# Six-axis collaborative robot arm with two-finger gripper

**Who and why**
- A rental firm lends arms to small workshops, to load machines and pack goods beside people.
- Units are shipped often, set up by beginners and bumped. The firm's technicians repair them where they stand.

**Work**
- 5 kg payload at 850 mm reach, gripper included, with the load's centre up to 150 mm from the tool face
- Every axis: 180°/s and ±360°
- Repeatability ±0.2 mm
- Gripper for parts up to 90 mm wide and 1.5 kg
- Arm with gripper: 22 kg at most, for carrying by hand
- 1,500 a year

**Safety and duty**
- Stops itself at a contact force of 150 N; the tool end survives 200 N downward
- Holds its load in any pose when power fails; a technician can then move each joint by hand
- About 200 W in usual work
- ISO 10218-1; IP54 against workshop dust and splashes

**Service**
- Any joint exchanged on site with hand tools within an hour

**What it must fit**
- Benches with four M8 threads and two 8 mm dowels on a 132 mm circle
- The existing control box, by one cable: 48 V DC, 8 A lasting, RS-485. The box absorbs returned energy above 51 V.
- Customers' own tools: face to ISO 9409-1-50-4-M6, eight-pin M8 socket, 24 V at 0.6 A

**The maker**
- A robot builder with its own machining, assembly and test floor. Its regular suppliers cover forging, extrusion, all common kinds of casting, sheet metal, plastics, rubber, composites, springs, gears, heat treatment, coating and electronics.

**Design reasoning**

## What the stretched arm asks of each joint

I take 425 mm from shoulder to elbow and 392.25 mm from elbow to wrist, 817 mm together. With the tool pointing down, the next wrist step of 94.65 mm puts the tool 912 mm from the shoulder axis, so 850 mm is reached with the arm slightly bent.

The worst torque comes when the wrist holds the load farthest out. Its centre is then √(94.65² + 232²) = 251 mm from the first wrist axis and 817 + 251 = 1,068 mm from the shoulder axis, and the payload gives 5 × 9.81 × 1.068 = 52 Nm. I estimate the arm's own part from an upper arm of 8.4 kg at 0.21 m, a forearm of 2.3 kg at 0.70 m and wrists of 2.6 kg at 0.84 m: 55 Nm. The shoulder must hold about 107 Nm. The elbow needs about 48 Nm and the first wrist joint about 13 Nm.

## Six joints from two modules

A motor at the shoulder could drive the elbow by belt and keep mass off the arm. On an 80 mm pulley the belt would pull 48 / 0.040 = 1.2 kN, and a technician would have to tension it again after each exchange. I put motor, gear, brake and electronics into each joint instead.

One module size for all six joints would be simplest to stock. But gear and motor weigh 2.19 kg in the large size and 0.58 kg in the small. Three large ones at the wrist add 1.6 × (0.82 + 0.82 + 0.91) × 9.81 = 40 Nm at the shoulder, which the large gear cannot carry for long. So there are three large modules and three small ones. The elbow is stronger than it needs to be, and in return the firm stocks only two kinds of joint.

## Gears without play, motors that fit 48 V

A planetary gear with 3 arcminutes of play would let the tool move 0.8 mm at 918 mm from the base axis. I buy hollow strain wave gears, size 25 and size 14, at 101:1, with their own crossed roller bearings.

| | Large | Small |
|---|---|---|
| Lasting motor torque | 11.7 A × 0.12 = 1.4 Nm | 2.5 A × 0.075 = 0.19 Nm |
| At the joint, gear efficiency 0.77 | 109 Nm | 14.6 Nm |
| Gear's mean limit | 108 Nm | 14 Nm |
| Needed | 107 Nm | 13 Nm |
| Peak allowed | 150 Nm | 28 Nm |

Full speed is 30 × 101 = 3,030 rpm. The large motor then makes 317 rad/s × 0.12 = 38 V, which leaves room under 48 V.

An optical disc on each motor shaft measures the angle. The large one has 1,040 lines, so one count is 360 / (4 × 1,040 × 101) = 0.0009° at the joint. A magnetic ring on the output tells which motor turn it is.

## A brake released by a few newtons

A friction brake for 1.9 Nm, with two faces at 20 mm mean radius and friction 0.35, needs 136 N. A coil in every joint would have to hold that off for as long as the arm works. I use a pin that a spring lifts between the spokes of a steel star on the motor shaft. The solenoid works against 2.5 N at most.

A rigid star would pass the whole shock to the gear. So it is clamped between keyed washers by a 440 N wave spring and slips at 0.15 × 2 × 440 × 14.1 mm = 1.9 Nm. The full load puts 107 / 101 = 1.06 Nm on it. In the small joints it slips at about 0.25 Nm against 0.13 Nm. The solenoid's plunger stands out at the top, so with the cap off a technician presses it and moves the joint.

## A coupling that opens with a spanner

The large flange and the housing's mouth are 5 mm apart, so a 12 mm screw can be neither put in nor taken out there. The screws therefore wait in their threads, a turn loose. Their heads pass through keyholes in the flange, an 8° twist seats them (10° in the small size), and an open spanner tightens them from the side. A large coupling has ten M4 screws, a small one eight M3.

Stainless M4 screws at 2.4 Nm would clamp with about 3 kN each, and ten of them would hold 10 × 3,000 × 0.15 × 0.05 = 225 Nm by friction. That is enough for the 150 Nm peak, but not for the large brake, which at the top of its tolerance slips at 2.3 × 101 = 232 Nm, nor for the 243 Nm that 200 N at the tool puts on the shoulder. So the large coupling's screws are of grade 10.9 and tightened to 4 Nm, and hold 10 × 5,000 × 0.15 × 0.05 = 375 Nm. Each has 7.2 mm of thread in the casting, which sees 5,000 / (0.6 × π × 4 × 7.2) = 92 MPa of shear; A356 hardened to T6 bears over 150 MPa. At the six turning couplings a PTFE ring covers the heads and slides back for the spanner. At the forearm's fixed coupling a split steel band does this and is taken off. A rubber ring closes the gap outside.

## Castings for the joints, tubes between them

A large housing milled from solid starts as a block of 129 × 116 × 116 mm, or 4.7 kg, mostly turned to chips. At 4,500 of each size a year I have them gravity die cast in A356 round a sand core, which also forms the room round the motor's sleeve. Walls are 3.5 and 3 mm. The process asks for blended corners, core openings and 1 mm of stock in the bores. The elbow bend is cast in the same way. All these castings are hardened to T6 before machining, for the sake of the couplings' threads.

The upper tube is 86 mm across with 3 mm of wall, in 6061-T6. The payload bends it so that the load sinks 0.2 mm. A 50 mm tube with the same wall would let it sink 1.1 mm. Its flanges are welded on and finish-machined afterwards, so welding distortion is cut away. The 75 mm forearm tube joins a painted casting, so it is bonded with epoxy, and pins set its length.

Flanges, end plates, base plate and tool flange are turned. The caps are moulded in PC-ABS.

## Wires that take the turns

Slip rings would have to carry up to 8 A and the bus through every joint and would wear. One turn each way does not need them. A twisted power pair and a twisted bus pair run through the hollow shafts and are tied on both sides of each joint. The shortest run is 172 mm; a full turn at 3 mm radius lengthens it by 1 mm. A guide tube that turns with the output keeps the wires off the fast shaft. The wrist's thinner pair starts behind a 4 A fuse on the elbow's board.

## Gripper and tool end

I buy the gripper: 40 N, electric, on a tilting bracket that fits the ISO face. Its pads open to 2 × (7.7 + 55 sin 76° − 10) = 102 mm. A cable outside joins it to the M8 socket, so a customer can swap it for another tool.

## Building and mending

Shaft, rear bearing, seal, rotor and gear go into the housing as one cartridge. Flange, brake, board, encoders and cover plate follow. The arm is then built up from the base plate, coupling by coupling; then the caps go on, and the gripper comes last. To exchange a joint, the technician takes off the caps, unplugs the wires, rolls the rubber rings aside and loosens the couplings. At the upper tube he takes out ten socket screws instead. The greased gears stay closed.

## Check against the brief

- **Payload and reach:** the reach is met. The full load needs 107 Nm of the gear's 108 Nm, and 13 of 14 Nm in the first wrist joint. That rests on estimated masses, so the payload is to be tested. The parts are to be weighed before release; if they overload a gear, it must grow.
- **180°/s:** the voltage allows it. A full-speed lift at full stretch takes 107 × 3.14 / 0.77 = 436 W, or 9 A, at the motor's shaft; the losses of winding and boards come on top. That is above the box's lasting 8 A within at least 28° of level, as cos 28° = 384 / 436, and so for at least 56 / 180 = 0.3 s. The controller holds the draw to 8 A, which slows this lift to 180 × 384 / 436, or about 158°/s at best, so the speed is missed there. If the buyer says that the box gives 9 A and these losses for that long, the limit can be raised. To be tested.
- **±360°:** every joint has it by itself. In the arm on its bench it is missed at the elbow, where the folded forearm meets the base joint at about 165°, and at the shoulder, where the bench is in the way. Software guards both, as there are no stops. A cure would take a forearm set farther out and a tall pedestal, so I ask the buyer whether ±360° of each joint by itself is enough.
- **Repeatability ±0.2 mm:** to be tested. One count is 0.014 mm at the tool.
- **Gripper:** 102 mm for parts of 90 mm, met. Nearly shut, the screw's 400 N gives each pad only 200 × 11 × cos 37° / 55 = 32 N. With pad friction of 0.5 it holds 2 × 32 × 0.5 = 32 N, enough for 1.5 kg with a factor of 2.2. Parts near the full payload need shaped tips or another tool.
- **Mass:** 19.2 of 22 kg, met.
- **Contact stop at 150 N:** missed close to the base, and to be tested elsewhere. Force is judged from motor current, which is weakest close to the base, where the lever is short. There the controller must keep the links far enough apart, and off the bench, that no hand or arm is squeezed; how much of the elbow's 165° this costs is to be worked out.
- **200 N at the tool:** the upper tube sees under 18 MPa, and welded 6061 yields at about 100 MPa. At full stretch the shoulder sees about 243 Nm, which the coupling's 375 Nm of friction bears. It is above the gear's repeated peak of 157 Nm, but under the 284 Nm that the gear may see for a moment on rare occasions. To be tested.
- **Holding without power:** a resting load is held, as the weakest brakes slip at 1.5 Nm against 1.06 Nm, and at 0.21 Nm against 0.13 Nm. But a large joint can sink up to 120 / 101 = 1.2° and a small one 90 / 101 = 0.9° before a spoke meets the pin. Shoulder, elbow and first wrist joint together can let the load down by 22 + 13 + 4 = 39 mm by then. The brakes then slip until the fall is spent, in a large joint by up to 1.06 / (1.5 − 1.06) = 2.4 times as much again, gear friction left out. The whole drop is to be worked out; if the buyer can't allow it, the brake must catch sooner. An arm in motion travels farther while its brakes slip, and a large gear can then see 232 Nm, also above its repeated peak; that is to be tested.
- **Moving by hand:** with the cap off and the arm supported, 2.5 N frees the brake. The force that turns the gear backwards isn't shown yet and is to be measured.
- **200 W, IP54, ISO 10218-1, exchange within an hour:** to be tested.
- **Bench, control box and tool connections:** met by four 8.5 mm and two 8 mm holes on 132 mm, 1 mm² wires for 8 A, and four M6 threads on 50 mm beside the M8 socket, except for the cable's end at the box, which has no plug yet. The buyer must name the box's socket, so that I can choose one.

One weak spot remains. The output ring reads the same after a full turn, so the control box must remember which of the two turns a joint is in. A joint moved by hand without power can mislead it, and the wires could be overwound. A turn counter that works unpowered, or a check after each such move, has to be settled first.

The model below has no cure for the missed turns of shoulder and elbow. I don't release it before the parts are weighed, the turn count is settled, the controller's distances and the load's whole drop are worked out, the tests are done and the buyer has answered.

design.py (build123d, millimetres) builds the pieces and their assembly, and ends with product, the parts list, where each made piece names the folder of its shop programs. Its other words: bodies: what moves as one, the first standing still; joins: how the copies of a body hold; joints: a tree, each at 0 in the pose drawn; stops: copies that meet at the end of a range; loops: pins that close a linkage; couples: gears, screws, belts and cables; followers: pushed along until they touch; springs: their two ends; order: each copy with the way it comes from, and how far; show: about six seconds of the product at work; stands: false if it is held, hung or bolted down; mounted: what a wall, door or bench holds; yearly: how many are made in a year; spec: the ratings, loads, sizes and flows of such a product; drives: what moves each axis; tools: tool points with their payload; unit: two parts of one bought reducer or screw; harnesses: wires and cables with their ends, holds and runs, cut to length. Part 1 of 3:

FILE: design.py
"""Six-axis collaborative arm, 5 kg at 850 mm: three large and three small joint modules, two tubes and a bought two-finger gripper."""

from functools import cache
from math import asin, atan, cos, degrees, pi, radians, sin, sqrt, tan
from types import SimpleNamespace as Sizes

from build123d import *


# ---------------------------------------------------------------- axes and pose
SHOULDER_HEIGHT, UPPER_ARM, FOREARM = 89.2, 425, 392.25
WRIST_OFFSET, WRIST_STEP, TOOL_STEP = 109.15, 94.65, 82.3
POSE = {"base": 0, "shoulder": -100, "elbow": 119, "wrist 1": 109, "wrist 2": 93, "wrist 3": 0}  # from the arm stretched out level
TRAVEL, JOINT_SPEED, RATIO = 360, 180, 101

# ---------------------------------------------------------------- joint modules
# A module's z runs from its coupling face to its cap; its side opening looks along +x.
LARGE = Sizes(
    name="Large", rated=108, peak=150,
    r=58, port_r=57.3, blend=12, wall=3.5, centre=65.2, side=70.65,  # barrel and side branch
    rim=38, top=65.5, top_tilt=7, band=4, bead=1.5,  # cap: heights over the centre
    crown=((0, 0), (1.3, 0.25), (2.8, 0.5), (4.7, 0.73), (7, 0.89), (9.8, 0.975), (13, 1)),  # inset, share of the height
    post_r=49, posts={45: 16, 135: 6, 225: 6, 315: 16},  # angle of each cap screw: length of its standoff
    flange_d=115.5, flange_t=3.5, mouth_z=8.5,
    screw=4, coupling_d=100, coupling_step=30, coupling_length=12, washer=(8, 0.8), twist=8, pilot_d=88, pilot_h=1.5,  # keyhole coupling
    mouth_d=112.6, slide_bore=109.5, slide_top=13,  # slide ring and its room
    gear_d=110, gear_circle=102, gear_screws=12, gear_screw=35, race_d=90, race_z=19, spline_z=38, plate_z=41, seat_z=46,  # size 25 gear
    ring_d=85, ring_bore=64, ring_circle=77, ring_screws=16, ring_screw=25, ring_head_z=4, ring_z=10, ring_top=20, ring_lip=(89, 13), cord=1.5, ring_seal=67, plate_seal=93,
    bearing=(25, 37, 7), bearing_name="6805", front_z=4.5, rear_z=43.5, abutment=27.4, seal=(30, 40, 4), seal_z=37.5, plate_wall=3,
    shaft_d=24, shaft_bore=20, flats=22.5, cam_seat=28, guide_bore=15, steady=(17, 23, 4), steady_name="6703",
    stator_d=84, gap_d=48, stack=(53, 73), coil=6, slots=18, poles=16, shelf_z=55, deck_z=83, deck_hole=40, lead_y=14, lead_hole=7,  # motor
    star_r=45.6, star_hub=32, spokes=3, spoke_root=11, spoke_blend=8, spoke_window=(19, 33.5), pin=(47, 90), clip=(22.9, 1.2, 30), shim=(36, 1),  # brake
    clutch=(0.5, 440),  # its wave spring's strip and newtons: at friction 0.15 the star slips at 1.9 N m, 1.5 to 2.3 over all tolerances; the full load puts 1.05 on it
    hub_d=32, hub_angle=200, disc_d=56, disc_bore=27, head_angle=270, magnet_d=30, magnet_angle=240, sensor_angle=180, cover_r=31,  # encoders
    board_r=53.5, board_flat=46, heat_pads=(67, 113), power_wire="AWG18 PTFE flex", phase_wire="AWG16 PTFE", phase_amps=11.7, slack=(26, 7), arches=(51, 65), tails=(58, 60), leads=(71, 19, 16, 25),
    sockets={"J1": (39, 12), "J2": (39, -7), "J3": (39, -35), "J4": (39, -23), "J5": (39, 31.5), "J6": (44, 64), "J7": (42, 241), "J8": (40, 180), "J9": (41, -61)},
)
SMALL = Sizes(
    name="Small", rated=14, peak=28,
    r=37.5, port_r=37, blend=8, wall=3, centre=47.3, side=WRIST_STEP - 47.3,
    rim=24, top=54, top_tilt=0, band=4, bead=1.4,
    crown=((0, 0), (0.5, 0.2), (1, 0.4), (1.6, 0.6), (2.4, 0.77), (4, 0.9), (6.5, 0.975), (9.5, 1)),
    post_r=30, posts={60: 8, 180: 8, 300: 8},
    flange_d=75, flange_t=3, mouth_z=7.5,
    screw=3, coupling_d=62, coupling_step=36, coupling_length=10, washer=(6, 0.5), twist=10, pilot_d=52, pilot_h=1.5,
    mouth_d=72, slide_bore=69.7, slide_top=9.5,
    gear_d=70, gear_circle=64, gear_screws=8, gear_screw=25, race_d=54, race_z=13, spline_z=26.5, plate_z=29, seat_z=32,  # size 14 gear
    ring_d=50, ring_bore=36, ring_circle=44, ring_screws=8, ring_screw=16, ring_head_z=3, ring_z=7.5, ring_top=13.5, ring_lip=(53, 9.5), cord=1, ring_seal=37.5, plate_seal=56,
    bearing=(15, 24, 5), bearing_name="6802", front_z=3.5, rear_z=29.5, abutment=17, seal=(19, 27, 4), seal_z=24, plate_wall=2.2,
    shaft_d=14, shaft_bore=11, flats=12.8, cam_seat=17, guide_bore=8, steady=(10, 15, 4), steady_name="6700",
    stator_d=50, gap_d=27, stack=(36.5, 48.5), coil=3.5, slots=12, poles=10, shelf_z=39, deck_z=56, deck_hole=26, lead_y=9, lead_hole=5,
    star_r=26.7, star_hub=19, spokes=4, spoke_root=5.5, spoke_blend=4, spoke_window=(), pin=(28.5, 120), clip=(13.4, 1, 18), shim=(21, 0.5),
    clutch=(0.22, 100),  # slips at 26 N m on the joint, 21 to 32 over all tolerances; the full load puts 13 on it, and the gear bears 36
    hub_d=21, hub_angle=245, disc_d=36, disc_bore=18, head_angle=245, magnet_d=20, magnet_angle=150, sensor_angle=157, cover_r=19,
    board_r=33.5, board_flat=30, heat_pads=(), power_wire="AWG22 PTFE flex", phase_wire="AWG22 PTFE", phase_amps=2.5, slack=(17, 5.5), arches=(39, 49), tails=(60, 55), leads=(65, 14, 12, 18),
    sockets={"J1": (24.5, 9), "J2": (24.5, -17), "J3": (22.6, -41), "J4": (28.6, -39.5), "J5": (25, 40), "J6": (27, 86), "J7": (27.5, 203), "J8": (28, 157)},
)
RIM_SLOPE, GASKET, GASKET_SQUEEZED, GASKET_WIDTH = 20, 2, 1.35, 3.1  # the gasket is closed-cell EPDM sponge, self-adhesive on the cap's side
CAP_WALL, CAP_RECESS, CAP_DRAFT = 2, 7, 2
SKIRT, SKIRT_PLAY = (0.3, -2.7), 0.3  # the cap's edge over the rim, at the side branch and opposite it
CAP_RIB, CAP_PAD, CAP_RAISE = (3.6, 4.3), (152, 28, 22), 0.9  # on a small cap's back: the rib's width and lean, and the pad's angle, arc and height
CAP_FACET = (30, -1)  # a large cap's top breaks toward the side branch: the crease's place, and the slope beyond it
STOCK, FACE_STOCK, PRINT = 1, 2.5, 15  # machining stock in bores and on faces, and core prints of the castings
EASE, LEAD_IN, SLIP, PRESS, BOND = 0.3, 0.5, 0.04, 0.04, 0.06  # broken edge, chamfer, and fits on the diameter
BEARING_FIT, RACE_PLAY, PILOT_PLAY = 0.01, 0.02, 0.1  # k5 on the ground shaft, outer rings in their bores, spigots in castings
PRELOAD_H, PRELOAD_W, PRELOAD_T = 1, 5, 0.2  # the spring behind the front bearing takes up the gear's length tolerance
SLIDE_LIP, RUB, RING_SQUEEZE = 1, 0.1, 0.6
SEAL_CONE, SEAL_MOUTH, SEAT_CONE = 20, 1, (0.4, 0.8)  # lead-ins: the lip seal's angle, its length in the end plate, and the rear bearing's on the diameter and in length
RACE_SHOULDER, ROTOR_GAP = 1.2, 1
SPACER_PROUD, SPACER_EDGE = 0.3, 0.2  # the bearing spacer stands over the shaft's step, so that the rotor lies on it alone; its chamfers
DOWEL, DOWEL_LENGTH, DOWEL_DEPTH = 3, 8, 6
PLUG_BACK, PLUG_SINK, PLUG_SEAT, PLUG_THREAD = 4, 0.3, 6, 6.5  # the gears are greased for life, so the plug behind each side face has no passage
DECK_T, BOSS_D = 3, 8
BOARD_LIFT, BOARD_T, COVER_LIFT, COVER_T = 8, 1.6, 16, 1.2
HEAT_PAD, HEAT_GAP, HEAT_LEDGE = (6, 18, 1), 0.8, (8, 4, 24)  # the gap pad, its squeezed height, and its ledge's width, height and arc
STAR_LIFT, STAR_T, SPOKE_TIP, SPOKE_NOSE, SPOKE_LEG, WAVES, WAVE_PRESS, WASHER_PLAY = 3, 1.5, 2, 0.8, 1.5, 4, 0.15, 0.1
WAVE_H, WAVE_FREE, CLUTCH_TURNS, CLUTCH_WAVES = 5.5, 8, 7, 4.5  # the clutch's spring is squeezed by 2.5, so the stack's 0.28 of tolerance moves its force by 11%
PIN_D, PIN_SHANK, PIN_HEAD_D, PIN_HEAD_H, PIN_SINK, PIN_STROKE = 5, 14, 7.6, 2.5, 0.5, 3
SPRING_D, SPRING_WIRE, SPRING_COILS, SPRING_FITTED, SPRING_FREE = 4.6, 0.4, 9, 6, 12.5  # 2.5 N with the pin down, 1.4 N with it up
PIN_DEPTH = PIN_SHANK + SPRING_FITTED
SOLENOID, SOLENOID_SCREWS, PLUNGER_D, ARMATURE = (9, 14.5, 20), 11, 2, 5
SHAFT_END, HUB_Z, HUB_SCREW_Z, STEADY_Z, DISC_Z, HUB_TOP = 14, 8, 12, 14.5, 16, 18.5  # over the deck
DISC_T, MAGNET_NOSE, MAGNET_T, GUIDE_FLAT = 0.6, 0.4, 3.2, 0.3
CODE_INSET, CODE_DENSITY = 2, 40  # the track's middle from the disc's rim, and lines for each mm of its radius: one pitch, so one read head for both discs
READ_HEAD, READ_HEAD_SCREWS, SENSOR, SENSOR_SCREWS = (12, 20, 11), 14, (11, 13, 3), 8
NUT_D, NUT_H, NUT_HOLE = 5.6, 1.5, 3.7  # broaching nut KF2-M2
SPADE_PITCH = 6
WIRE_HOLE, TIE_MOUNT_D, TIE_Z, PLUG_ROOM = 5.5, 9, 3, (11, 13.5)  # on the cover plate, whose hole passes the plugs
SADDLE, SADDLE_FLOOR, SADDLE_SEAT, SADDLE_SINK, SADDLE_DROP = (7, 8, 5.5), 1.2, 12, 0.7, 5  # cable tie saddles
SADDLE_RECESS, SADDLE_TUNNEL = (5, 1.6), (3, 1.4)  # the head's recess under the tunnel, and the tunnel for a strap of 2.5 x 1

# ---------------------------------------------------------------- base, tubes, elbow bend, tool flange
BASE_D, BASE_H, BASE_EDGE, BASE_CONE, BASE_FLAT = 149, SHOULDER_HEIGHT - LARGE.centre, 14, 22, 73
BASE_CIRCLE, BASE_HOLE, BASE_SEAT, BASE_NOTCH_R = 132, 8.5, 9, 8
BASE_FLOOR, BASE_DOWEL, BASE_DOWEL_DEPTH, BASE_SCREW = 3, 8, 8, 20
BASE_WELL, BASE_LEDGE, BASE_BAY, EARTH_PLACE, BASE_TIE_PLACE = 64, 10, (43, 22, 6), (38, 285), (36.5, 180)  # the bay's end, width and corner radius
CABLE_D, CABLE_Z, GROMMET_D, GROMMET_LENGTH = 6.8, 8, 9.5, 16
STOP_SLEEVE, EARTH_RING, EARTH_THREAD, SADDLE_THREAD = 6, 0.8, 6.4, 5
FERRITE, FERRITES = (34, 30, 29), (((148, 121), 62), ((211, 236), 58))  # size; place and heading on the table
UPPER_D, FORE_D, TUBE_WALL = 86, 75, 3
TUBE_FLANGE_T, TUBE_NECK, TUBE_FILLET = 4, 8, 3
SPIGOT, TUBE_PIN, SPIGOT_PLAY, SEAM = 18, (3, 6), 0.2, 0.2  # the pins set the forearm's length, and epoxy fills the seams
UPPER_SEAT, FORE_SEAT = 81, 70  # the tubes' bored ends
UPPER_LENGTH = UPPER_ARM - 2 * (LARGE.side + TUBE_NECK)
BEND_DROP = LARGE.side + WRIST_STEP - WRIST_OFFSET  # forearm axis under the elbow's coupling face
BEND_REACH, BEND_COLLAR, BEND_THROAT, BEND_WALL = 58, 7, 2, 4
END_SEAT, END_COLLAR, RING_FURROW = (2.4, 7), 10, 0.3  # the forearm's flat ring: from, to; the collar's end; the furrow round the ring's middle
END_LAND, BAND_T, BAND_ARC, RING_STRETCH = 0.6, 0.5, 359, 0.3  # the backing band under that ring
FORE_LENGTH = FOREARM - BEND_REACH - SMALL.side - END_COLLAR - 2 * SEAM
TOOL_H, TOOL_SHOULDER = TOOL_STEP - SMALL.centre, 2
TOOL_BOSS, TOOL_BOSS_H, TOOL_RECESS, TOOL_CIRCLE, TOOL_SCREW, TOOL_THREAD, TOOL_DOWEL = 63, 6.5, 31.5, 50, 6, 9, 6  # ISO 9409-1-50-4-M6
TOOL_ROOM, TOOL_WELL, TOOL_VENT, TOOL_BOARD_D, TOOL_BOARD_SCREWS = 20, (33, 24.5), 5, 50, 38
RELIEF_W, RELIEF_ARCS = 8, ((16.5, 128), (20, 54))  # radius and arc of the pockets under the board; they leave 2 of wall round the tool screws' blind holes
TOOL_SEAM = (8, 0.4, 0.3)  # the line round the flange: place, width and depth; the flange is one piece
VENT_HEAD, VENT_HEAD_H = 9, 1.5
SOCKET_Z, SOCKET_FLAT, SOCKET_FLAT_W = 14, 35, 14
SOCKET_THREAD, SOCKET_SHROUD, SOCKET_PIN, SOCKET_CIRCLE = 8, 5.9, 0.6, 3.8  # eight-pin male M8, IEC 61076-2-104
TOOL_PINS = (("AI2", "white"), ("AI3", "brown"), ("DI1", "green"), ("DI0", "yellow"), ("+24V", "grey"), ("DO1", "pink"), ("DO0", "blue"), ("GND", "red"))
TOOL_SOCKETS = {"J1": (-4, 0), "J2": (3.5, 0), "J3": (12, 0)}

# ---------------------------------------------------------------- gripper, from the tool face down
BRACKET_T, BRACKET_W, BRACKET_SPAN, TILT_Z, TILT_DISC, TILT_CIRCLE, TILT_BORE = 2.5, 28, 54, -34.5, 36, 28, 17
HAND_TOP, HAND_NECK, HAND_CHEEK, HAND_BOTTOM = -10, -86, -98, -129
HAND_W, HAND_HEAD_W, HAND_T, HAND_FRAME_T, HAND_SLOT_Z = 52, 62, 35, 25, -100
OUTER_PIVOT, INNER_PIVOT, LINK, LINK_W, LINK_T, LINK_EYE, LINK_PIN = (17.2, -106), (7.7, -122.3), 55, 18, 5.5, 8, 3
FINGER_ANGLE, FINGER_OPEN, TIP_W = 11, 76, 12
PAD, PAD_FACE, PAD_DROP = (11, 18, 30), 10, 5  # size; face and top from the inner link's pin
LEVER, LEVER_LEVEL = 11, 39  # the outer link's lever, and the finger angle at which it lies level
HAND_MOTOR_D, HAND_MOTOR_Z, HAND_SCREW_D, HAND_LEAD = 19, (-84, -46), 5, 1
HAND_STUD, HAND_STUD_AT = (7, 9), (-8.5, -70)  # the bright head beside the cable: diameter and height; y and z

PITCH = {2: 0.4, 2.5: 0.45, 3: 0.5, 4: 0.7, 6: 1, 8: 1}  # M8 is the socket's fine thread
CLEAR = {2: 2.2, 2.5: 2.7, 3: 3.4, 4: 4.5, 6: 6.6}
HEAD = {2: 3.8, 3: 5.5, 4: 7, 8: 13}
KEY = {2: 1.5, 3: 2.5, 4: 3, 8: 6}
UP, DOWN = (Align.CENTER, Align.CENTER, Align.MIN), (Align.CENTER, Align.CENTER, Align.MAX)
CUT = Mode.SUBTRACT

for size in (LARGE, SMALL):
    size.rim_z = size.centre + size.rim
    size.star_z = size.deck_z + STAR_LIFT
    size.board_z = size.deck_z + BOARD_LIFT
    size.parts_z = size.board_z + BOARD_T
    size.cover_z = size.parts_z + COVER_LIFT
    size.lead_z = size.stack[1] + size.coil / 2
    size.wave_z = size.star_z - size.shim[1] - WAVE_H
    size.shim_zs = (size.wave_z - size.shim[1], size.star_z - size.shim[1], size.star_z + STAR_T)
    size.clip_zs = (size.shim_zs[0] - size.clip[1], size.shim_zs[2] + size.shim[1])
    size.track_top = size.rear_z - (size.seal[0] - size.abutment) / 2 / tan(radians(SEAL_CONE))
    size.spacer_z, size.seat_end = size.rear_z + size.bearing[2], size.stack[0] - SPACER_PROUD
    size.nose_d, size.nose_z = size.bearing[1] + 2 * size.plate_wall, size.stack[0] - ROTOR_GAP
    size.code_lines = round(CODE_DENSITY * (size.disc_d / 2 - CODE_INSET))
    size.guide_d = size.steady[0]
    size.magnet_z = size.deck_z + HUB_TOP + MAGNET_NOSE
    size.thread = 2.5 * size.screw
    size.head_r = size.disc_d / 2 + 2.5
    size.sensor_r = size.magnet_d / 2 + 1.5


# ================================================================ sketches and patterns
def polar(r, angle, z=0):
    return (r * cos(radians(angle)), r * sin(radians(angle)), z)


def bolt_circle(d, count, z=0, start=0):
    return [polar(d / 2, start + 360 * k / count, z) for k in range(count)]


def coupling_angles(s):
    """An even ring, less the two places that the grease plug and the guide dowel take."""
    return [a for a in range(0, 360, s.coupling_step) if a % 180]


def coupling_holes(s, z=0):
    return [polar(s.coupling_d / 2, a, z) for a in coupling_angles(s)]


def dowel_spot(s, z=0):
    return (-s.coupling_d / 2, 0, z)


def post_spots(s, z=0):
    return [polar(s.post_r, a, z) for a in s.posts]


def radial(r, angle, z=0):
    """A place whose x looks away from the axis."""
    return Location(polar(r, angle, z), angle)


def screw_pair(place, span):
    return [place * Pos(0, y, 0) for y in (-span / 2, span / 2)]


def solenoid_screws(s, z=0):
    return screw_pair(radial(*s.pin, z), SOLENOID_SCREWS)


def head_screws(s, z=0):
    return screw_pair(radial(s.head_r + 2, s.head_angle, z), READ_HEAD_SCREWS)


def sensor_screws(s, z=0):
    return screw_pair(radial(s.sensor_r + 2, s.sensor_angle, z), SENSOR_SCREWS)


def port_plane(s):
    return Plane((s.side, 0, s.centre), x_dir=(0, 0, 1), z_dir=(1, 0, 0))


def sloped(z, angle):
    return Plane((0, 0, z), x_dir=(cos(radians(angle)), 0, sin(radians(angle))), z_dir=(-sin(radians(angle)), 0, cos(radians(angle))))


def rim_plane(s, lift=0):
    return sloped(s.rim_z + lift / cos(radians(RIM_SLOPE)), RIM_SLOPE)


def skirt_plane(s):
    """The cap's edge: a little steeper than the rim, so that it wraps the barrel and clears the side branch."""
    return sloped(s.rim_z + sum(SKIRT) / 2, degrees(atan(tan(radians(RIM_SLOPE)) + (SKIRT[0] - SKIRT[1]) / (2 * s.r))))


def saddle_spot(s):
    """On the motor's sleeve, looking out of the side opening; the wires run along its x."""
    return Plane((s.stator_d / 2 + s.wall - SADDLE_SINK, 0, s.deck_z - SADDLE_DROP), x_dir=(0, 0, 1), z_dir=(1, 0, 0)).location


def plug_spot(s):
    return (s.side - PLUG_BACK, 0, s.centre + s.port_r - PLUG_SINK)


def half_section(*corners):
    """A section to revolve about z, through (diameter, z); a third number is that corner's chamfer, or its radius if negative."""
    with BuildSketch(Plane.XZ) as section:
        Polygon(*[(c[0] / 2, c[1]) for c in corners], align=None)
        for d, z, ease in (c for c in corners if len(c) == 3):
            corner = section.vertices().sort_by_distance((d / 2, z, 0))[0]
            chamfer(corner, ease) if ease > 0 else fillet(corner, -ease)
    return section.sketch


def ring_section(bore, d, z0, z1, ease=0):
    more = (ease,) if ease else ()
    return half_section((bore, z0, *more), (d, z0, *more), (d, z1, *more), (bore, z1, *more))


def turned(section):
    with BuildPart() as piece:
        revolve(section, Axis.Z)
    return piece.part


def drilled(places, d, depth):
    with Locations(*places):
        Cylinder(d / 2, depth, align=DOWN, mode=CUT)


def tapped(places, d, depth):
    """Threads at their major diameter, drilled three pitches deeper."""
    drilled(places, d, depth)
    drilled(places, d - PITCH[d], depth + 3 * PITCH[d])


def plug_seat(place):
    drilled([place * Pos(0, 0, 1)], PLUG_SEAT, 1)
    tapped([place], 3, PLUG_THREAD)


def coupling_seat(s, face=Location()):
    """The screws' threads and the guide dowel's hole in a face that takes a keyhole flange."""
    tapped([face * Pos(p) for p in coupling_holes(s)], s.screw, s.thread)
    drilled([face * Pos(dowel_spot(s))], DOWEL, DOWEL_DEPTH)
    drilled([face * Pos(dowel_spot(s))], DOWEL - 0.2, DOWEL_DEPTH + 1)


def keyholes(s):
    """Heads and washers pass the wide ends and a twist seats them; the guide groove ends the twist."""
    r = s.coupling_d / 2
    with BuildSketch() as holes:
        for angle, width in [*((a, CLEAR[s.screw]) for a in coupling_angles(s)), (180, DOWEL + 0.3)]:
            SlotArc(Edge.make_circle(r, start_angle=angle, end_angle=angle + s.twist), width)
        with Locations(*[polar(r, a + s.twist) for a in coupling_angles(s)]):
            Circle(s.washer[0] / 2 + EASE)
    return holes.sketch


# ================================================================ housings
@cache
def housing_skin(name):
    """The barrel and its side branch as cast, with stock on the three open ends."""
    s = SIZES[name]
    with BuildPart() as skin:
        with Locations((0, 0, s.centre)):
            Cylinder(s.r, 4 * s.r, rotation=(0, 0, 180))
        with BuildSketch(port_plane(s).offset(-s.side)):
            Circle(s.port_r)
        extrude(amount=2 * s.side)
        fillet([e for e in skin.edges() if e.geom_type not in (GeomType.LINE, GeomType.CIRCLE)], s.blend)
        split(bisect_by=rim_plane(s, FACE_STOCK), keep=Keep.BOTTOM)
        split(bisect_by=port_plane(s).offset(FACE_STOCK), keep=Keep.BOTTOM)
        split(bisect_by=Plane.XY.offset(s.mouth_z - FACE_STOCK))
    return skin.part


@cache
def housing_core(name):
    """The hollow as cast: gear room, motor sleeve, the ribbed wire way round it, board room with its heat ledges, and side opening"""
    s = SIZES[name]
    gear, motor, coils, sleeve = s.gear_d - 2 * STOCK, s.stator_d - 2 * STOCK, s.stator_d - 3, s.stator_d + 2 * s.wall
    (width, height, arc), ledge = HEAT_LEDGE, s.board_z - HEAT_GAP
    with BuildPart() as core:
        with BuildSketch(port_plane(s).offset(-s.side)):
            Circle(s.pilot_d / 2 - STOCK)
        extrude(amount=s.side + PRINT)
        Cylinder(s.r + 0.5, s.shelf_z, align=UP, mode=CUT)
        with Locations((0, 0, s.shelf_z)):
            Cylinder(s.r - s.wall, s.centre + s.r + PRINT - s.shelf_z, align=UP)
        split(bisect_by=rim_plane(s, PRINT), keep=Keep.BOTTOM)
        revolve(half_section((0, 0), (sleeve, 0), (sleeve, s.deck_z, -1.5), (0, s.deck_z)), Axis.Z, mode=CUT)
        with BuildSketch():
            with Locations(*[radial(r + s.wall, a) for r, a in [s.pin, *((s.post_r, a) for a in s.posts)]]):
                SlotCenterToCenter(2 * s.wall, BOSS_D + s.wall - 1)
            Circle(s.r - 1, mode=Mode.INTERSECT)
        extrude(amount=s.deck_z + STOCK / 2, mode=CUT)
        for angle in s.heat_pads:
            revolve(Rot(0, 0, angle - arc / 2) * ring_section(2 * (s.r - s.wall - width), 2 * s.r, ledge - height, ledge + STOCK), Axis.Z, arc, mode=CUT)
        revolve(half_section((0, s.mouth_z - PRINT), (gear, s.mouth_z - PRINT), (gear, s.seat_z - STOCK, -2), (motor, s.seat_z - STOCK), (motor, s.stack[1] - STOCK), (coils, s.stack[1] - STOCK),
                             (coils, s.deck_z - DECK_T, -1), (s.deck_hole, s.deck_z - DECK_T), (s.deck_hole, s.deck_z + 1), (0, s.deck_z + 1)), Axis.Z)
    return core.part


def housing(s):
    skin, core, port, room = housing_skin(s.name), housing_core(s.name), port_plane(s), s.gear_d + 0.4
    with BuildPart() as piece:
        add(skin)
        add(core, mode=CUT)
        split(bisect_by=rim_plane(s), keep=Keep.BOTTOM)
        split(bisect_by=port, keep=Keep.BOTTOM)
        split(bisect_by=Plane.XY.offset(s.mouth_z))
        # slide ring's room, gear's room, and the one seat that centres stator and end plate
        revolve(half_section((0, 0), (s.mouth_d + 2 * EASE, 0), (s.mouth_d + 2 * EASE, s.mouth_z), (s.mouth_d, s.mouth_z + EASE), (s.mouth_d, s.ring_top), (room, s.ring_top), (room, s.seat_z),
                             (s.stator_d, s.seat_z, LEAD_IN), (s.stator_d, s.stack[1]), (0, s.stack[1])), Axis.Z, mode=CUT)
        tapped([Pos(p) * Rot(180, 0, 0) for p in bolt_circle(s.gear_circle, s.gear_screws, s.seat_z)], s.screw, s.thread + 1)
        drilled([port.location], s.pilot_d, 2 * s.pilot_h)
        coupling_seat(s, port.location)
        drilled([Pos(s.side, s.lead_y, s.lead_z) * Rot(0, 90, 0)], s.lead_hole, s.side - s.stator_d / 3)
        with Locations(*post_spots(s, s.deck_z), polar(*s.pin, s.deck_z - PIN_SINK)):
            Cylinder(BOSS_D / 2, 2 * STOCK, align=UP, mode=CUT)
        tapped(post_spots(s, s.deck_z), 3, 7)
        drilled([polar(*s.pin, s.deck_z)], PIN_D, PIN_DEPTH)
        for angle in s.heat_pads:
            revolve(Rot(0, 0, angle - HEAT_LEDGE[2]) * ring_section(s.stator_d, 2 * (s.r - s.wall), s.board_z - HEAT_GAP, s.board_z + STOCK), Axis.Z, 2 * HEAT_LEDGE[2], mode=CUT)
        with Locations(saddle_spot(s)):
            Cylinder(SADDLE_SEAT / 2, STOCK, align=UP, mode=CUT)
        drilled([saddle_spot(s)], 2.5, s.wall + 1.5)
        with Locations(plug_spot(s)):
            Cylinder(PLUG_SEAT / 2, s.blend, align=UP, mode=CUT)
        tapped([plug_spot(s)], 3, PLUG_THREAD)
    return piece.part


def make_large_housing():
    return housing(LARGE)


def make_small_housing():
    return housing(SMALL)


# ================================================================ caps and seals
def cap_section(s, r, share, lift):
    """A slice of the barrel of radius r: it lies as the rim does at share 0, and as the cap's top at share 1."""
    angle = degrees(atan(tan(radians(RIM_SLOPE)) * (1 - share) + tan(radians(s.top_tilt)) * share))
    z = (s.rim_z + s.band) * (1 - share) + (s.centre + s.top) * share + lift
    with BuildSketch(sloped(z, angle)) as section:
        Ellipse(r / cos(radians(angle)), r)
    return section.sketch.face()


def cap_screw_spots(s):
    return [radial(s.post_r, a, s.cover_z + COVER_T + length + CAP_WALL) for a, length in s.posts.items()]


def cap_notch(place, width):
    """A screw's recess, open to the outside."""
    with BuildSketch(Plane(place * Pos(CAP_RECESS, 0, 0))) as notch:
        SlotCenterToCenter(2 * CAP_RECESS, width)
    return notch.sketch


def facet_plane(s):
    x, slope = CAP_FACET
    return sloped(s.centre + s.top + x * (tan(radians(s.top_tilt)) - tan(radians(slope))), slope)


@cache
def cap_outside(name):
    s = SIZES[name]
    with BuildPart() as outside:
        loft([cap_section(s, s.r - inset, share, 0) for inset, share in s.crown])
        if s is LARGE:
            split(bisect_by=facet_plane(s), keep=Keep.BOTTOM)
        loft([cap_section(s, s.r + out, 0, lift) for out, lift in ((s.bead + 0.1, SKIRT[1] - s.band - 1), (s.bead - 0.1, 0), (s.bead - 0.6, 0.9), (-1, 1.6))], ruled=True)
        if s is SMALL:
            (rib, lean), (angle, arc, height), foot, d = CAP_RIB, CAP_PAD, s.rim_z - s.r * tan(radians(RIM_SLOPE)) + s.band, 2 * (s.r + CAP_RAISE)
            with Locations(Pos((rib - d) / 2, 0, foot) * Rot(0, lean, 0)):
                Cylinder(rib / 2, cap_screw_spots(s)[1].position.Z - foot + 1, align=UP)
            pad = half_section((d - 8, foot), (d, foot), (d - 2 * height * tan(radians(CAP_DRAFT + 1)), foot + height, -LEAD_IN), (d - 8, foot + height))
            revolve(Rot(0, 0, angle - arc / 2) * pad, Axis.Z, arc)
        split(bisect_by=skirt_plane(s))
        for place in cap_screw_spots(s):
            extrude(cap_notch(place, CAP_RECESS), amount=2 * CAP_RECESS, taper=-CAP_DRAFT, mode=CUT)
    return outside.part


@cache
def cap_inside(name):
    s = SIZES[name]
    with BuildPart() as inside:
        loft([cap_section(s, s.r - inset - CAP_WALL * (1 - 0.6 * share**4), share, -CAP_WALL * share**2) for inset, share in s.crown])
        if s is LARGE:
            split(bisect_by=facet_plane(s).offset(-CAP_WALL), keep=Keep.BOTTOM)
        loft([cap_section(s, s.r - CAP_WALL + 0.2, 0, -s.band), cap_section(s, s.r - CAP_WALL, 0, 0)], ruled=True)
        # the rebate that holds the gasket and goes over the barrel
        loft([cap_section(s, s.r + SKIRT_PLAY + 0.1, 0, SKIRT[1] - s.band - 1), cap_section(s, s.r + SKIRT_PLAY, 0, GASKET_SQUEEZED / cos(radians(RIM_SLOPE)) - s.band)], ruled=True)
        for place in cap_screw_spots(s):
            extrude(cap_notch(place * Pos(0, 0, -CAP_WALL), CAP_RECESS + 1.5 * CAP_WALL), amount=3 * CAP_RECESS, taper=-CAP_DRAFT, mode=CUT)
        with Locations(*cap_screw_spots(s)):
            Cylinder(CLEAR[3] / 2, CAP_WALL + 1, align=DOWN)
    return inside.part


def cap(s):
    outside, inside = cap_outside(s.name), cap_inside(s.name)
    with BuildPart() as piece:
        add(outside)
        add(inside, mode=CUT)
    return piece.part


def make_large_cap():
    return cap(LARGE)


def make_small_cap():
    return cap(SMALL)


def gasket(s):
    with BuildPart() as piece:
        with BuildSketch():
            for r, mode in ((s.r, Mode.ADD), (s.r - GASKET_WIDTH, CUT)):
                Ellipse(r / cos(radians(RIM_SLOPE)), r, mode=mode)
        extrude(amount=GASKET)
    return piece.part


def make_large_gasket():
    return gasket(LARGE)


def make_small_gasket():
    return gasket(SMALL)


def slide_ring(s):
    """Covers the coupling's screw heads, and slides back into the housing to let the spanner in."""
    sleeve, lip, z = s.mouth_d - 2 * RUB, s.flange_d - 0.6, s.flange_t
    return turned(half_section((s.slide_bore, z + RUB), (lip, z + RUB), (lip, z + SLIDE_LIP), (sleeve, z + SLIDE_LIP), (sleeve, s.slide_top, EASE), (s.slide_bore, s.slide_top)))


def make_large_slide_ring():
    return slide_ring(LARGE)


def make_small_slide_ring():
    return slide_ring(SMALL)


def flat_ring(s, gap):
    """Wider than its gap, so that it presses the slide ring's lip onto the flange; the lip is drawn just clear of it"""
    return turned(ring_section(s.mouth_d - 2 * RUB, 2 * s.r, -RING_SQUEEZE / 2, gap + RING_SQUEEZE / 2))


def make_large_flat_ring():
    return flat_ring(LARGE, LARGE.mouth_z - LARGE.flange_t - SLIDE_LIP)


def make_small_flat_ring():
    return flat_ring(SMALL, SMALL.mouth_z - SMALL.flange_t - SLIDE_LIP)


BAND_D = SMALL.mouth_d - 2 * RUB


def make_forearm_flat_ring():
    """Stretched onto the backing band, and squeezed between the walls of its seat."""
    bore, z0, z1, middle = BAND_D - RING_STRETCH, END_SEAT[0] - RING_SQUEEZE / 2, END_SEAT[1] + RING_SQUEEZE / 2, sum(END_SEAT) / 2
    return turned(half_section((bore, z0), (FORE_D, z0), (FORE_D, middle - 2 * RING_FURROW), (FORE_D - 2 * RING_FURROW, middle), (FORE_D, middle + 2 * RING_FURROW), (FORE_D, z1), (bore, z1)))


def make_backing_band():
    """A split hoop, sprung over the coupling's screw heads once they are tight. It lies on a land at each edge, and carries the flat ring."""
    with BuildPart() as piece:
        revolve(ring_section(BAND_D - 2 * BAND_T, BAND_D, END_SEAT[0] + RUB, END_SEAT[1] - RUB), Axis.Z, BAND_ARC)
    return piece.part


# ================================================================ drive train
def output_flange(s):
    """Its lip centres it on the ring gear's ground outside; lip and bearing seat are bored in one clamping."""
    pilot, (lip, lip_top), seat, web, race = s.pilot_d - PILOT_PLAY, s.ring_lip, s.ring_d + BEARING_FIT, s.front_z - PRELOAD_H, s.bearing[1] + RACE_PLAY
    with BuildPart() as piece:
        revolve(half_section((s.ring_bore, -s.pilot_h, EASE), (pilot, -s.pilot_h, EASE), (pilot, 0), (s.flange_d, 0, EASE), (s.flange_d, s.flange_t, EASE), (lip, s.flange_t, -0.8),
                             (lip, lip_top, EASE), (seat, lip_top, EASE), (seat, s.ring_z), (race, s.ring_z, EASE), (race, web),
                             (s.guide_d, web), (s.guide_d, 0, EASE), (s.ring_bore, 0)), Axis.Z)
        extrude(keyholes(s), amount=s.flange_t, mode=CUT)
        drilled(bolt_circle(s.ring_circle, s.ring_screws, s.ring_z), CLEAR[s.screw], s.ring_z)
        drilled(bolt_circle(s.ring_circle, s.ring_screws, s.ring_head_z), HEAD[s.screw] + 0.5, s.ring_head_z + s.pilot_h)
    return piece.part


def make_large_output_flange():
    return output_flange(LARGE)


def make_small_output_flange():
    return output_flange(SMALL)


def end_plate(s):
    """Closes the gear, and centres gear and housing on each other. Its nose carries the rear bearing inside the motor's coils, near the brake's load; the lip seal follows it from the gear's side."""
    (_, seal, seal_w), (_, outer, width) = s.seal, s.bearing
    race, shoulder, hub, gear, seat = outer + RACE_PLAY + 0.01, outer - 2 * RACE_SHOULDER, seal + 2 * s.plate_wall, s.race_d - SLIP, s.stator_d - PILOT_PLAY
    mouth, mouth_z, step = seal + 2 * SEAL_MOUTH * tan(radians(SEAL_CONE)), s.seal_z - SEAL_MOUTH, s.plate_z - 1
    with BuildPart() as piece:
        revolve(half_section((mouth, mouth_z), (hub, mouth_z, EASE), (hub, step), (gear, step, EASE), (gear, s.plate_z), (s.gear_d, s.plate_z, EASE), (s.gear_d, s.seat_z, EASE),
                             (seat, s.seat_z), (seat, s.seat_z + 2, EASE), (s.stator_d - 3, s.seat_z + 2), (s.stator_d - 3, s.seat_z), (s.nose_d, s.seat_z), (s.nose_d, s.nose_z, EASE),
                             (shoulder, s.nose_z), (shoulder, s.rear_z + width), (race, s.rear_z + width), (race, s.seal_z + seal_w, EASE), (seal, s.seal_z + seal_w), (seal, s.seal_z)), Axis.Z)
        drilled(bolt_circle(s.gear_circle, s.gear_screws, s.seat_z), CLEAR[s.screw], s.seat_z - s.plate_z)
    return piece.part


def make_large_end_plate():
    return end_plate(LARGE)


def make_small_end_plate():
    return end_plate(SMALL)


def clip_grooves(s):
    """Lower and upper edge of the two circlip grooves, DIN 471."""
    width = s.clip[1] + 0.1
    return [(s.clip_zs[0], s.clip_zs[0] + width), (s.clip_zs[1] - 0.1, s.clip_zs[1] - 0.1 + width)]


def shaft_blank(s, stock=0):
    """The seal's track is its widest step: grooves, flats and the bearing's seat pass clear of the lip, which then climbs a cone, and no ring goes over the track."""
    seat, cam, track, shoulder, collar = s.bearing[0] + BEARING_FIT + stock, s.cam_seat + PRESS + stock, s.seal[0] + stock, s.front_z + s.bearing[2], s.ring_top + 2
    end = s.deck_z + SHAFT_END
    return half_section((s.shaft_bore, s.front_z), (seat, s.front_z, LEAD_IN), (seat, shoulder), (cam, shoulder, EASE), (cam, collar), (track, collar), (track, s.track_top),
                        (s.abutment + stock, s.rear_z), (seat, s.rear_z), (seat, s.seat_end - SEAT_CONE[1]), (seat - SEAT_CONE[0], s.seat_end), (s.shaft_d, s.seat_end),
                        (s.shaft_d, end, EASE), (s.shaft_bore, end))


def motor_shaft(s):
    """Its two flats drive the brake's washers and take the hub's set screw."""
    with BuildPart() as piece:
        revolve(shaft_blank(s), Axis.Z)
        for z0, z1 in clip_grooves(s):
            revolve(ring_section(s.clip[0], s.shaft_d + 1, z0, z1), Axis.Z, mode=CUT)
        with Locations(*bolt_circle(s.flats + 2, 2, s.clip_zs[0])):
            Box(2, s.shaft_d, 2 * SHAFT_END, align=UP, mode=CUT)
    return piece.part


def make_large_motor_shaft():
    return motor_shaft(LARGE)


def make_small_motor_shaft():
    return motor_shaft(SMALL)


def bearing_spacer(s):
    """The rotor is bonded hard against it, and so holds the rear bearing's inner ring on the shaft's shoulder against the gear's thrust."""
    return turned(ring_section(s.bearing[0] + WASHER_PLAY, s.abutment, s.spacer_z, s.stack[0], SPACER_EDGE))


def make_large_bearing_spacer():
    return bearing_spacer(LARGE)


def make_small_bearing_spacer():
    return bearing_spacer(SMALL)


def wire_guide(s):
    """Turns with the output, keeps the wires off the fast shaft, and carries the output encoder's ring on a flat."""
    body, top, collar = s.guide_d - RACE_PLAY, s.magnet_z + MAGNET_T, s.guide_d + 3
    with BuildPart() as piece:
        revolve(half_section((s.guide_bore, -s.pilot_h, 0.8), (collar, -s.pilot_h, EASE), (collar, 0), (body, 0), (body, top, EASE), (s.guide_bore, top, EASE)), Axis.Z)
        with Locations((s.guide_d / 2, 0, s.magnet_z)):
            Box(2 * GUIDE_FLAT, s.guide_d, MAGNET_T, align=UP, mode=CUT)
    return piece.part


def make_large_wire_guide():
    return wire_guide(LARGE)


def make_small_wire_guide():
    return wire_guide(SMALL)


def spoke_window(s):
    """Round at both ends, with a leg of even width on each side."""
    taper = asin((s.spoke_root - SPOKE_TIP) / 2 / s.star_r)
    ends = [(x, s.spoke_root / 2 - SPOKE_LEG - x * sin(taper)) for x in s.spoke_window]
    with BuildSketch() as window:
        with BuildLine():
            inner, outer = [ThreePointArc(*[Vector(x, 0) + polar(r, a) for a in (90 - degrees(taper), facing, degrees(taper) - 90)]) for (x, r), facing in zip(ends, (180, 0))]
            Line(inner @ 0, outer @ 0)
            Line(inner @ 1, outer @ 1)
        make_face()
    return window.sketch


def brake_star(s):
    """At full speed a gap is open for 4 ms or more, in which the pin rises all the way. The struck spoke and the slim hub are the spring that stops the star, so the star is kept light.
    Large: 0.21 J, 0.5 kN and 1140 MPa, in steel of 1790; the rear bearing takes 1.1 kN of its static 2.6. Small: 0.046 J, 0.25 kN and 890 MPa, in strip of 1400; 0.6 kN of 1.2."""
    hub, root = s.star_hub / 2, s.spoke_root / 2
    with BuildPart() as piece:
        with BuildSketch() as star:
            Circle(hub)
            with PolarLocations(0, s.spokes):
                Polygon((0, -root), (s.star_r, -SPOKE_TIP / 2), (s.star_r, SPOKE_TIP / 2), (0, root), align=None)
            fillet([v for v in star.vertices() if Vector(v).length < hub + 1], s.spoke_blend)
            fillet([v for v in star.vertices() if Vector(v).length > s.star_r], SPOKE_NOSE)
            Circle(s.shaft_d / 2 + 0.15, mode=CUT)
            if s.spoke_window:
                with PolarLocations(0, s.spokes):
                    add(spoke_window(s), mode=CUT)
        extrude(amount=STAR_T)
    return piece.part


def make_large_brake_star():
    return brake_star(LARGE)


def make_small_brake_star():
    return brake_star(SMALL)


def brake_washer(s):
    """Keyed to the shaft, so that the star slips between two whole faces and nothing turns on spring or circlip."""
    with BuildPart() as piece:
        Cylinder(s.shim[0] / 2, s.shim[1], align=UP)
        with BuildSketch():
            Circle((s.shaft_d + WASHER_PLAY) / 2)
            Rectangle(s.flats + WASHER_PLAY, s.shim[0], mode=Mode.INTERSECT)
        extrude(amount=s.shim[1], mode=CUT)
    return piece.part


def make_large_brake_washer():
    return brake_washer(LARGE)


def make_small_brake_washer():
    return brake_washer(SMALL)


def brake_pin(shank):
    return turned(half_section((0, -PIN_SHANK), (shank, -PIN_SHANK, EASE), (shank, 0, -PIN_SINK), (PIN_HEAD_D, 0), (PIN_HEAD_D, PIN_HEAD_H), (0, PIN_HEAD_H)))


def make_brake_pin():
    """Guided by the housing alone. Drawn pushed down, with its head under the star; without current the spring lifts the head between the spokes."""
    return brake_pin(PIN_D - SLIP)


def make_brake_spring():
    return turned(ring_section(SPRING_D - 2 * SPRING_WIRE, SPRING_D, 0, SPRING_FITTED))


def encoder_hub(s):
    """Centres the code disc, and holds the ball bearing that steadies the wire guide."""
    bore, spigot, race, shoulder = s.shaft_d + SLIP, s.disc_bore - SLIP, s.steady[1] + RACE_PLAY + 0.01, s.steady[1] - 2.5
    with BuildPart() as piece:
        revolve(half_section((bore, HUB_Z, EASE), (s.hub_d, HUB_Z, EASE), (s.hub_d, DISC_Z), (spigot, DISC_Z), (spigot, HUB_TOP, EASE), (race, HUB_TOP, EASE), (race, STEADY_Z),
                             (shoulder, STEADY_Z), (shoulder, SHAFT_END), (bore, SHAFT_END)), Axis.Z)
        drilled([Pos(s.hub_d / 2, 0, HUB_SCREW_Z) * Rot(0, 90, 0)], 3, s.hub_d / 2)
    return piece.part


def make_large_encoder_hub():
    return encoder_hub(LARGE)


def make_small_encoder_hub():
    return encoder_hub(SMALL)


def cover_plate(s):
    """Shields the encoders; the wires rise through its middle, and a notch clears the motor's plug."""
    with BuildPart() as piece:
        with BuildSketch() as plate:
            Circle(s.cover_r)
            with Locations(*[radial(s.post_r / 2, a) for a in s.posts]):
                SlotCenterToCenter(s.post_r, CAP_RECESS)
            fillet([v for v in plate.vertices() if abs(Vector(v).length - s.cover_r) < 0.01 and abs(v.Y) > 0.01], 3)
            Circle(TIE_MOUNT_D / 2, mode=CUT)
            with Locations(radial(*s.sockets["J5"])):
                RectangleRounded(*PLUG_ROOM, 1, mode=CUT)
        extrude(amount=COVER_T)
        drilled(post_spots(s, COVER_T), CLEAR[3], COVER_T)
        drilled(sensor_screws(s, COVER_T), CLEAR[2] + 0.2, COVER_T)
    return piece.part


def make_large_cover_plate():
    return cover_plate(LARGE)


def make_small_cover_plate():
    return cover_plate(SMALL)


def drive_board(s):
    """The flat on its rim lets the wires down to the side opening."""
    with BuildPart() as piece:
        Cylinder(s.board_r, BOARD_T, align=UP)
        split(bisect_by=Plane.YZ.offset(s.board_flat), keep=Keep.BOTTOM)
        drilled([(0, 0, BOARD_T)], s.hub_d + 3, BOARD_T)
        drilled(post_spots(s, BOARD_T), 3.2, BOARD_T)
        drilled([polar(*s.pin, BOARD_T)], PLUNGER_D + 1, BOARD_T)
        drilled(solenoid_screws(s, BOARD_T), CLEAR[2], BOARD_T)
        drilled(head_screws(s, BOARD_T), NUT_HOLE, BOARD_T)
    return piece.part


def make_large_drive_board():
    return drive_board(LARGE)


def make_small_drive_board():
    return drive_board(SMALL)


# ================================================================ base, tubes, bend, tool flange
def base_notch(angle):
    """The flared seat of one hold-down screw."""
    nose, flare = BASE_CIRCLE / 2 - BASE_NOTCH_R * sqrt(2), 30
    with BuildSketch(Plane(radial(0, angle, BASE_SEAT))) as notch:
        Polygon((nose, 0), (nose + flare, -flare), (nose + flare, flare), align=None)
        fillet(notch.vertices().sort_by(Axis.X)[0], BASE_NOTCH_R)
    return notch.sketch


BASE_SCREWS = range(45, 360, 90)
BASE_DOWELS = bolt_circle(BASE_CIRCLE, 2, start=90)
BASE_PLUG = Pos(PLUG_SINK - BASE_D / 2, 0, BASE_EDGE / 2) * Rot(0, -90, 0)
EARTH_SPOT, BASE_SADDLE = (radial(*place, BASE_LEDGE) * Rot(0, 0, 90) for place in (EARTH_PLACE, BASE_TIE_PLACE))


def make_base_plate():
    neck, (bay, bay_w, bay_r) = LARGE.flange_d, BASE_BAY
    with BuildPart() as piece:
        revolve(half_section((0, 0), (BASE_D, 0, LEAD_IN), (BASE_D, BASE_EDGE), (neck, BASE_CONE), (neck, BASE_H, EASE), (LARGE.pilot_d, BASE_H, LEAD_IN), (LARGE.pilot_d, BASE_LEDGE),
                             (BASE_WELL, BASE_LEDGE, LEAD_IN), (BASE_WELL, BASE_FLOOR), (0, BASE_FLOOR)), Axis.Z)
        with BuildSketch(Plane((bay / 2, 0, BASE_FLOOR))):
            RectangleRounded(bay, bay_w, bay_r)
        extrude(amount=BASE_LEDGE, mode=CUT)
        split(bisect_by=Plane.YZ.offset(BASE_FLAT), keep=Keep.BOTTOM)
        tapped([EARTH_SPOT], 4, EARTH_THREAD)
        tapped([BASE_SADDLE], 2.5, SADDLE_THREAD)
        plug_seat(BASE_PLUG)
        for angle in BASE_SCREWS:
            extrude(base_notch(angle), amount=BASE_H, mode=CUT)
        drilled([polar(BASE_CIRCLE / 2, a, BASE_SEAT) for a in BASE_SCREWS], BASE_HOLE, BASE_SEAT)
        coupling_seat(LARGE, Pos(0, 0, BASE_H))
        drilled([Pos(p) * Rot(180, 0, 0) for p in BASE_DOWELS], BASE_DOWEL, BASE_DOWEL_DEPTH)
        drilled([Pos(p) * Rot(180, 0, 0) for p in BASE_DOWELS], BASE_DOWEL - 0.2, BASE_DOWEL_DEPTH + 1)
        drilled([CABLE_EXIT], GROMMET_D, GROMMET_LENGTH)
        drilled([CABLE_EXIT], CABLE_D + 0.7, BASE_D / 4)
    return piece.part


def tube_section(d, length, seat, depth):
    """Drawn tube, with both ends bored for their spigots."""
    bore = d - 2 * TUBE_WALL
    return half_section((seat, 0, EASE), (d, 0), (d, length), (seat, length, EASE), (seat, length - depth), (bore, length - depth - 1), (bore, depth + 1), (seat, depth))


def make_upper_tube():
    return turned(tube_section(UPPER_D, UPPER_LENGTH, UPPER_SEAT, SPIGOT / 3 + 1))


DOWEL_HOLE = (DOWEL + 0.1, DOWEL_LENGTH - DOWEL_DEPTH + 0.4)  # in the tube flanges, where the dowels set the elbow's axis parallel to the shoulder's


def make_tube_flange():
    s, spigot, bore = LARGE, UPPER_SEAT - SPIGOT_PLAY, UPPER_SEAT - 2 * TUBE_WALL
    pilot, end = s.pilot_d - PILOT_PLAY, TUBE_NECK + SPIGOT / 3
    with BuildPart() as piece:
        revolve(half_section((bore, -s.pilot_h, LEAD_IN), (pilot, -s.pilot_h, EASE), (pilot, 0), (s.flange_d, 0, EASE), (s.flange_d, TUBE_FLANGE_T, LEAD_IN), (UPPER_D, TUBE_FLANGE_T, -TUBE_FILLET),
                             (UPPER_D, TUBE_NECK), (spigot, TUBE_NECK), (spigot, end, LEAD_IN), (bore, end, LEAD_IN)), Axis.Z)
        drilled(coupling_holes(s, TUBE_FLANGE_T), CLEAR[s.screw], TUBE_FLANGE_T)
        drilled([Pos(dowel_spot(s)) * Rot(180, 0, 0)], *DOWEL_HOLE)
    return piece.part


def bend_sections(mouth_r, tube_r, throat, steps=6):
    """Circles that swing from the elbow's coupling round to the forearm, narrowing as they go."""
    sections = []
    for k in range(steps + 1):
        t = pi / 2 * k / steps
        back = Vector(BEND_REACH - (BEND_REACH + mouth_r) * cos(t), 0, -BEND_COLLAR - (BEND_DROP + tube_r - BEND_COLLAR) * sin(t))
        crook = Vector(BEND_REACH - (BEND_REACH - mouth_r) * cos(t) - throat * sin(2 * t), 0, -BEND_COLLAR - (BEND_DROP - tube_r - BEND_COLLAR) * sin(t))
        across = crook - back
        with BuildSketch(Plane((crook + back) / 2, x_dir=across, z_dir=across.cross(Vector(0, 1, 0)))) as section:
            Circle(across.length / 2)
        sections.append(section.sketch.face())
    return sections


BEND_END = Plane((BEND_REACH, 0, -BEND_DROP), x_dir=(0, 0, -1), z_dir=(1, 0, 0))
BEND_PLUG = Pos(LARGE.port_r - PLUG_SINK, 0, -PLUG_BACK) * Rot(0, 90, 0)
FORE_SPIGOT, FORE_BORE = FORE_SEAT - SPIGOT_PLAY, FORE_SEAT - 2 * BEND_WALL


def tube_pin_spot(z):
    return Pos(FORE_D / 2, 0, z) * Rot(0, 90, 0)

def bend_skin(stock):
    with BuildPart() as skin:
        loft(bend_sections(LARGE.port_r, FORE_D / 2, BEND_THROAT))
        with Locations((0, 0, stock)):
            Cylinder(LARGE.port_r, BEND_COLLAR + stock, align=DOWN)
        with Locations(BEND_END):
            Cylinder(FORE_SPIGOT / 2 + min(stock, STOCK), SPIGOT + stock, align=UP)
    return skin.part


def bend_core():
    """The hollow: narrow under the coupling's threads, then following the skin"""
    with BuildPart() as core:
        loft(bend_sections(LARGE.port_r - BEND_WALL, FORE_BORE / 2, BEND_THROAT))
        split(bisect_by=Plane.XY.offset(-LARGE.thread - 5), keep=Keep.BOTTOM)
        with Locations((0, 0, PRINT)):
            Cylinder(LARGE.pilot_d / 2 - STOCK, PRINT + LARGE.thread + 6, align=DOWN)
        with Locations(BEND_END):
            Cylinder(FORE_BORE / 2, SPIGOT + PRINT, align=UP, rotation=(0, 0, 180))
    return core.part


def make_elbow_bend():
    skin, core = bend_skin(0), bend_core()
    with BuildPart() as piece:
        add(skin)
        add(core, mode=CUT)
        drilled([(0, 0, 0)], LARGE.pilot_d, 2 * LARGE.pilot_h)
        coupling_seat(LARGE)
        plug_seat(BEND_PLUG)
        drilled([BEND_END.location * tube_pin_spot(SPIGOT / 2)], TUBE_PIN[0], FORE_D / 4)
    return piece.part


TUBE_PIN_ZS = (SPIGOT / 2 - SEAM, FORE_LENGTH + SEAM - SPIGOT / 2)


def make_forearm_tube():
    with BuildPart() as piece:
        revolve(tube_section(FORE_D, FORE_LENGTH, FORE_SEAT, SPIGOT + 1), Axis.Z)
        drilled([tube_pin_spot(z) for z in TUBE_PIN_ZS], TUBE_PIN[0], FORE_D / 4)
    return piece.part


def forearm_end_blank():
    s, pilot, end = SMALL, SMALL.pilot_d - PILOT_PLAY, END_COLLAR + SPIGOT
    return half_section((s.ring_circle, -s.pilot_h, LEAD_IN), (pilot, -s.pilot_h, EASE), (pilot, 0), (FORE_D, 0, EASE), (FORE_D, END_COLLAR), (FORE_SPIGOT, END_COLLAR), (FORE_SPIGOT, end, LEAD_IN),
                        (FORE_BORE + 2, end, LEAD_IN), (FORE_BORE + 2, END_COLLAR + 2, -1), (s.ring_circle, END_COLLAR + 2, LEAD_IN))


END_GROOVES = ((BAND_D - 2 * BAND_T, *END_SEAT), (SMALL.pilot_d, SMALL.flange_t, END_SEAT[1] - END_LAND))  # diameter, from, to: the seat of band and ring, the room for screw heads and spanner


def make_forearm_end():
    with BuildPart() as piece:
        revolve(forearm_end_blank(), Axis.Z)
        for d, z0, z1 in END_GROOVES:
            revolve(ring_section(d, FORE_D + 1, z0, z1), Axis.Z, mode=CUT)
        extrude(keyholes(SMALL), amount=SMALL.flange_t, mode=CUT)
        drilled([tube_pin_spot(END_COLLAR + SPIGOT / 2)], TUBE_PIN[0], FORE_D / 4)
    return piece.part


TOOL_SCREWS = bolt_circle(TOOL_CIRCLE, 4, -TOOL_H, 45)
TOOL_BOARD_HOLES = bolt_circle(TOOL_BOARD_SCREWS, 2, -TOOL_ROOM, 90)
SOCKET = Pos(SOCKET_FLAT, 0, -SOCKET_Z) * Rot(0, 90, 0)
TOOL_GREASE = Pos(SMALL.flange_d / 2 - PLUG_SINK, 0, -PLUG_BACK + LEAD_IN) * Rot(0, 90, 0)


def tool_reliefs():
    with BuildSketch(Plane.XY.offset(-TOOL_WELL[1])) as pockets:
        for angle in (0, 180):
            for r, arc in RELIEF_ARCS:
                SlotArc(Edge.make_circle(r, start_angle=angle - arc / 2, end_angle=angle + arc / 2), RELIEF_W)
    return pockets.sketch


def make_tool_flange():
    s, step, sink, (seam, seam_w, seam_depth) = SMALL, TOOL_BOSS_H - TOOL_H, VENT_HEAD + 0.5, TOOL_SEAM
    with BuildPart() as piece:
        revolve(half_section((TOOL_RECESS, -TOOL_H, LEAD_IN), (TOOL_BOSS, -TOOL_H, LEAD_IN), (TOOL_BOSS, step), (s.flange_d, step, TOOL_SHOULDER), (s.flange_d, 0, EASE), (s.pilot_d, 0, LEAD_IN),
                             (s.pilot_d, -TOOL_ROOM), (TOOL_WELL[0], -TOOL_ROOM), (TOOL_WELL[0], -TOOL_WELL[1]), (TOOL_VENT, -TOOL_WELL[1]), (TOOL_VENT, step + VENT_HEAD_H),
                             (sink, step + VENT_HEAD_H), (sink, step), (TOOL_RECESS, step)), Axis.Z)
        revolve(ring_section(s.flange_d - 2 * seam_depth, s.flange_d + 1, -seam - seam_w, -seam), Axis.Z, mode=CUT)
        extrude(tool_reliefs(), amount=TOOL_WELL[1], mode=CUT)
        plug_seat(TOOL_GREASE)
        coupling_seat(s)
        tapped([Pos(p) * Rot(180, 0, 0) for p in TOOL_SCREWS], TOOL_SCREW, TOOL_THREAD)
        with Locations(*TOOL_SCREWS):
            Cone(TOOL_SCREW / 2 + EASE, 0, TOOL_SCREW / 2 + EASE, align=UP, mode=CUT)
        drilled([Pos(TOOL_CIRCLE / 2, 0, -TOOL_H) * Rot(180, 0, 0)], TOOL_DOWEL, TOOL_BOSS_H)
        drilled([Pos(TOOL_CIRCLE / 2, 0, -TOOL_H) * Rot(180, 0, 0)], TOOL_DOWEL - 0.2, TOOL_BOSS_H + 1)
        with Locations(SOCKET):
            Box(SOCKET_FLAT_W, s.flange_d, s.r, align=UP, mode=CUT)
        tapped(TOOL_BOARD_HOLES, 2.5, 7.5)
        drilled([SOCKET], SOCKET_THREAD, SOCKET_FLAT - s.pilot_d / 2 + 2)
    return piece.part


def make_tool_board():
    with BuildPart() as piece:
        Cylinder(TOOL_BOARD_D / 2, BOARD_T, align=UP)
        drilled([(x, y, BOARD_T) for x, y, _ in TOOL_BOARD_HOLES], CLEAR[2.5], BOARD_T)
    return piece.part


# ================================================================ bought: gear unit, motor, brake, encoders
def raceway(s, grow):
    """The vee that the crossed rollers fill, from below upward."""
    middle, half = (s.ring_top + s.spline_z) / 2, (s.gear_circle - s.race_d) / 4
    return [(s.race_d + grow, middle - half), (s.race_d + grow + 2 * half, middle), (s.race_d + grow, middle + half)]


def seal_groove(s, bore, z0):
    return ring_section(bore - 0.3 * s.cord, bore + 2.3 * s.cord, z0, z0 + 0.8 * s.cord)


def make_ring_gear(s):
    with BuildPart() as piece:
        revolve(ring_section(s.ring_bore, s.ring_d, s.ring_z, s.ring_top, EASE), Axis.Z)
        revolve(seal_groove(s, s.ring_seal, s.ring_z), Axis.Z, mode=CUT)
        drilled(bolt_circle(s.ring_circle, s.ring_screws, s.ring_top), CLEAR[s.screw], s.ring_top)
    return piece.part
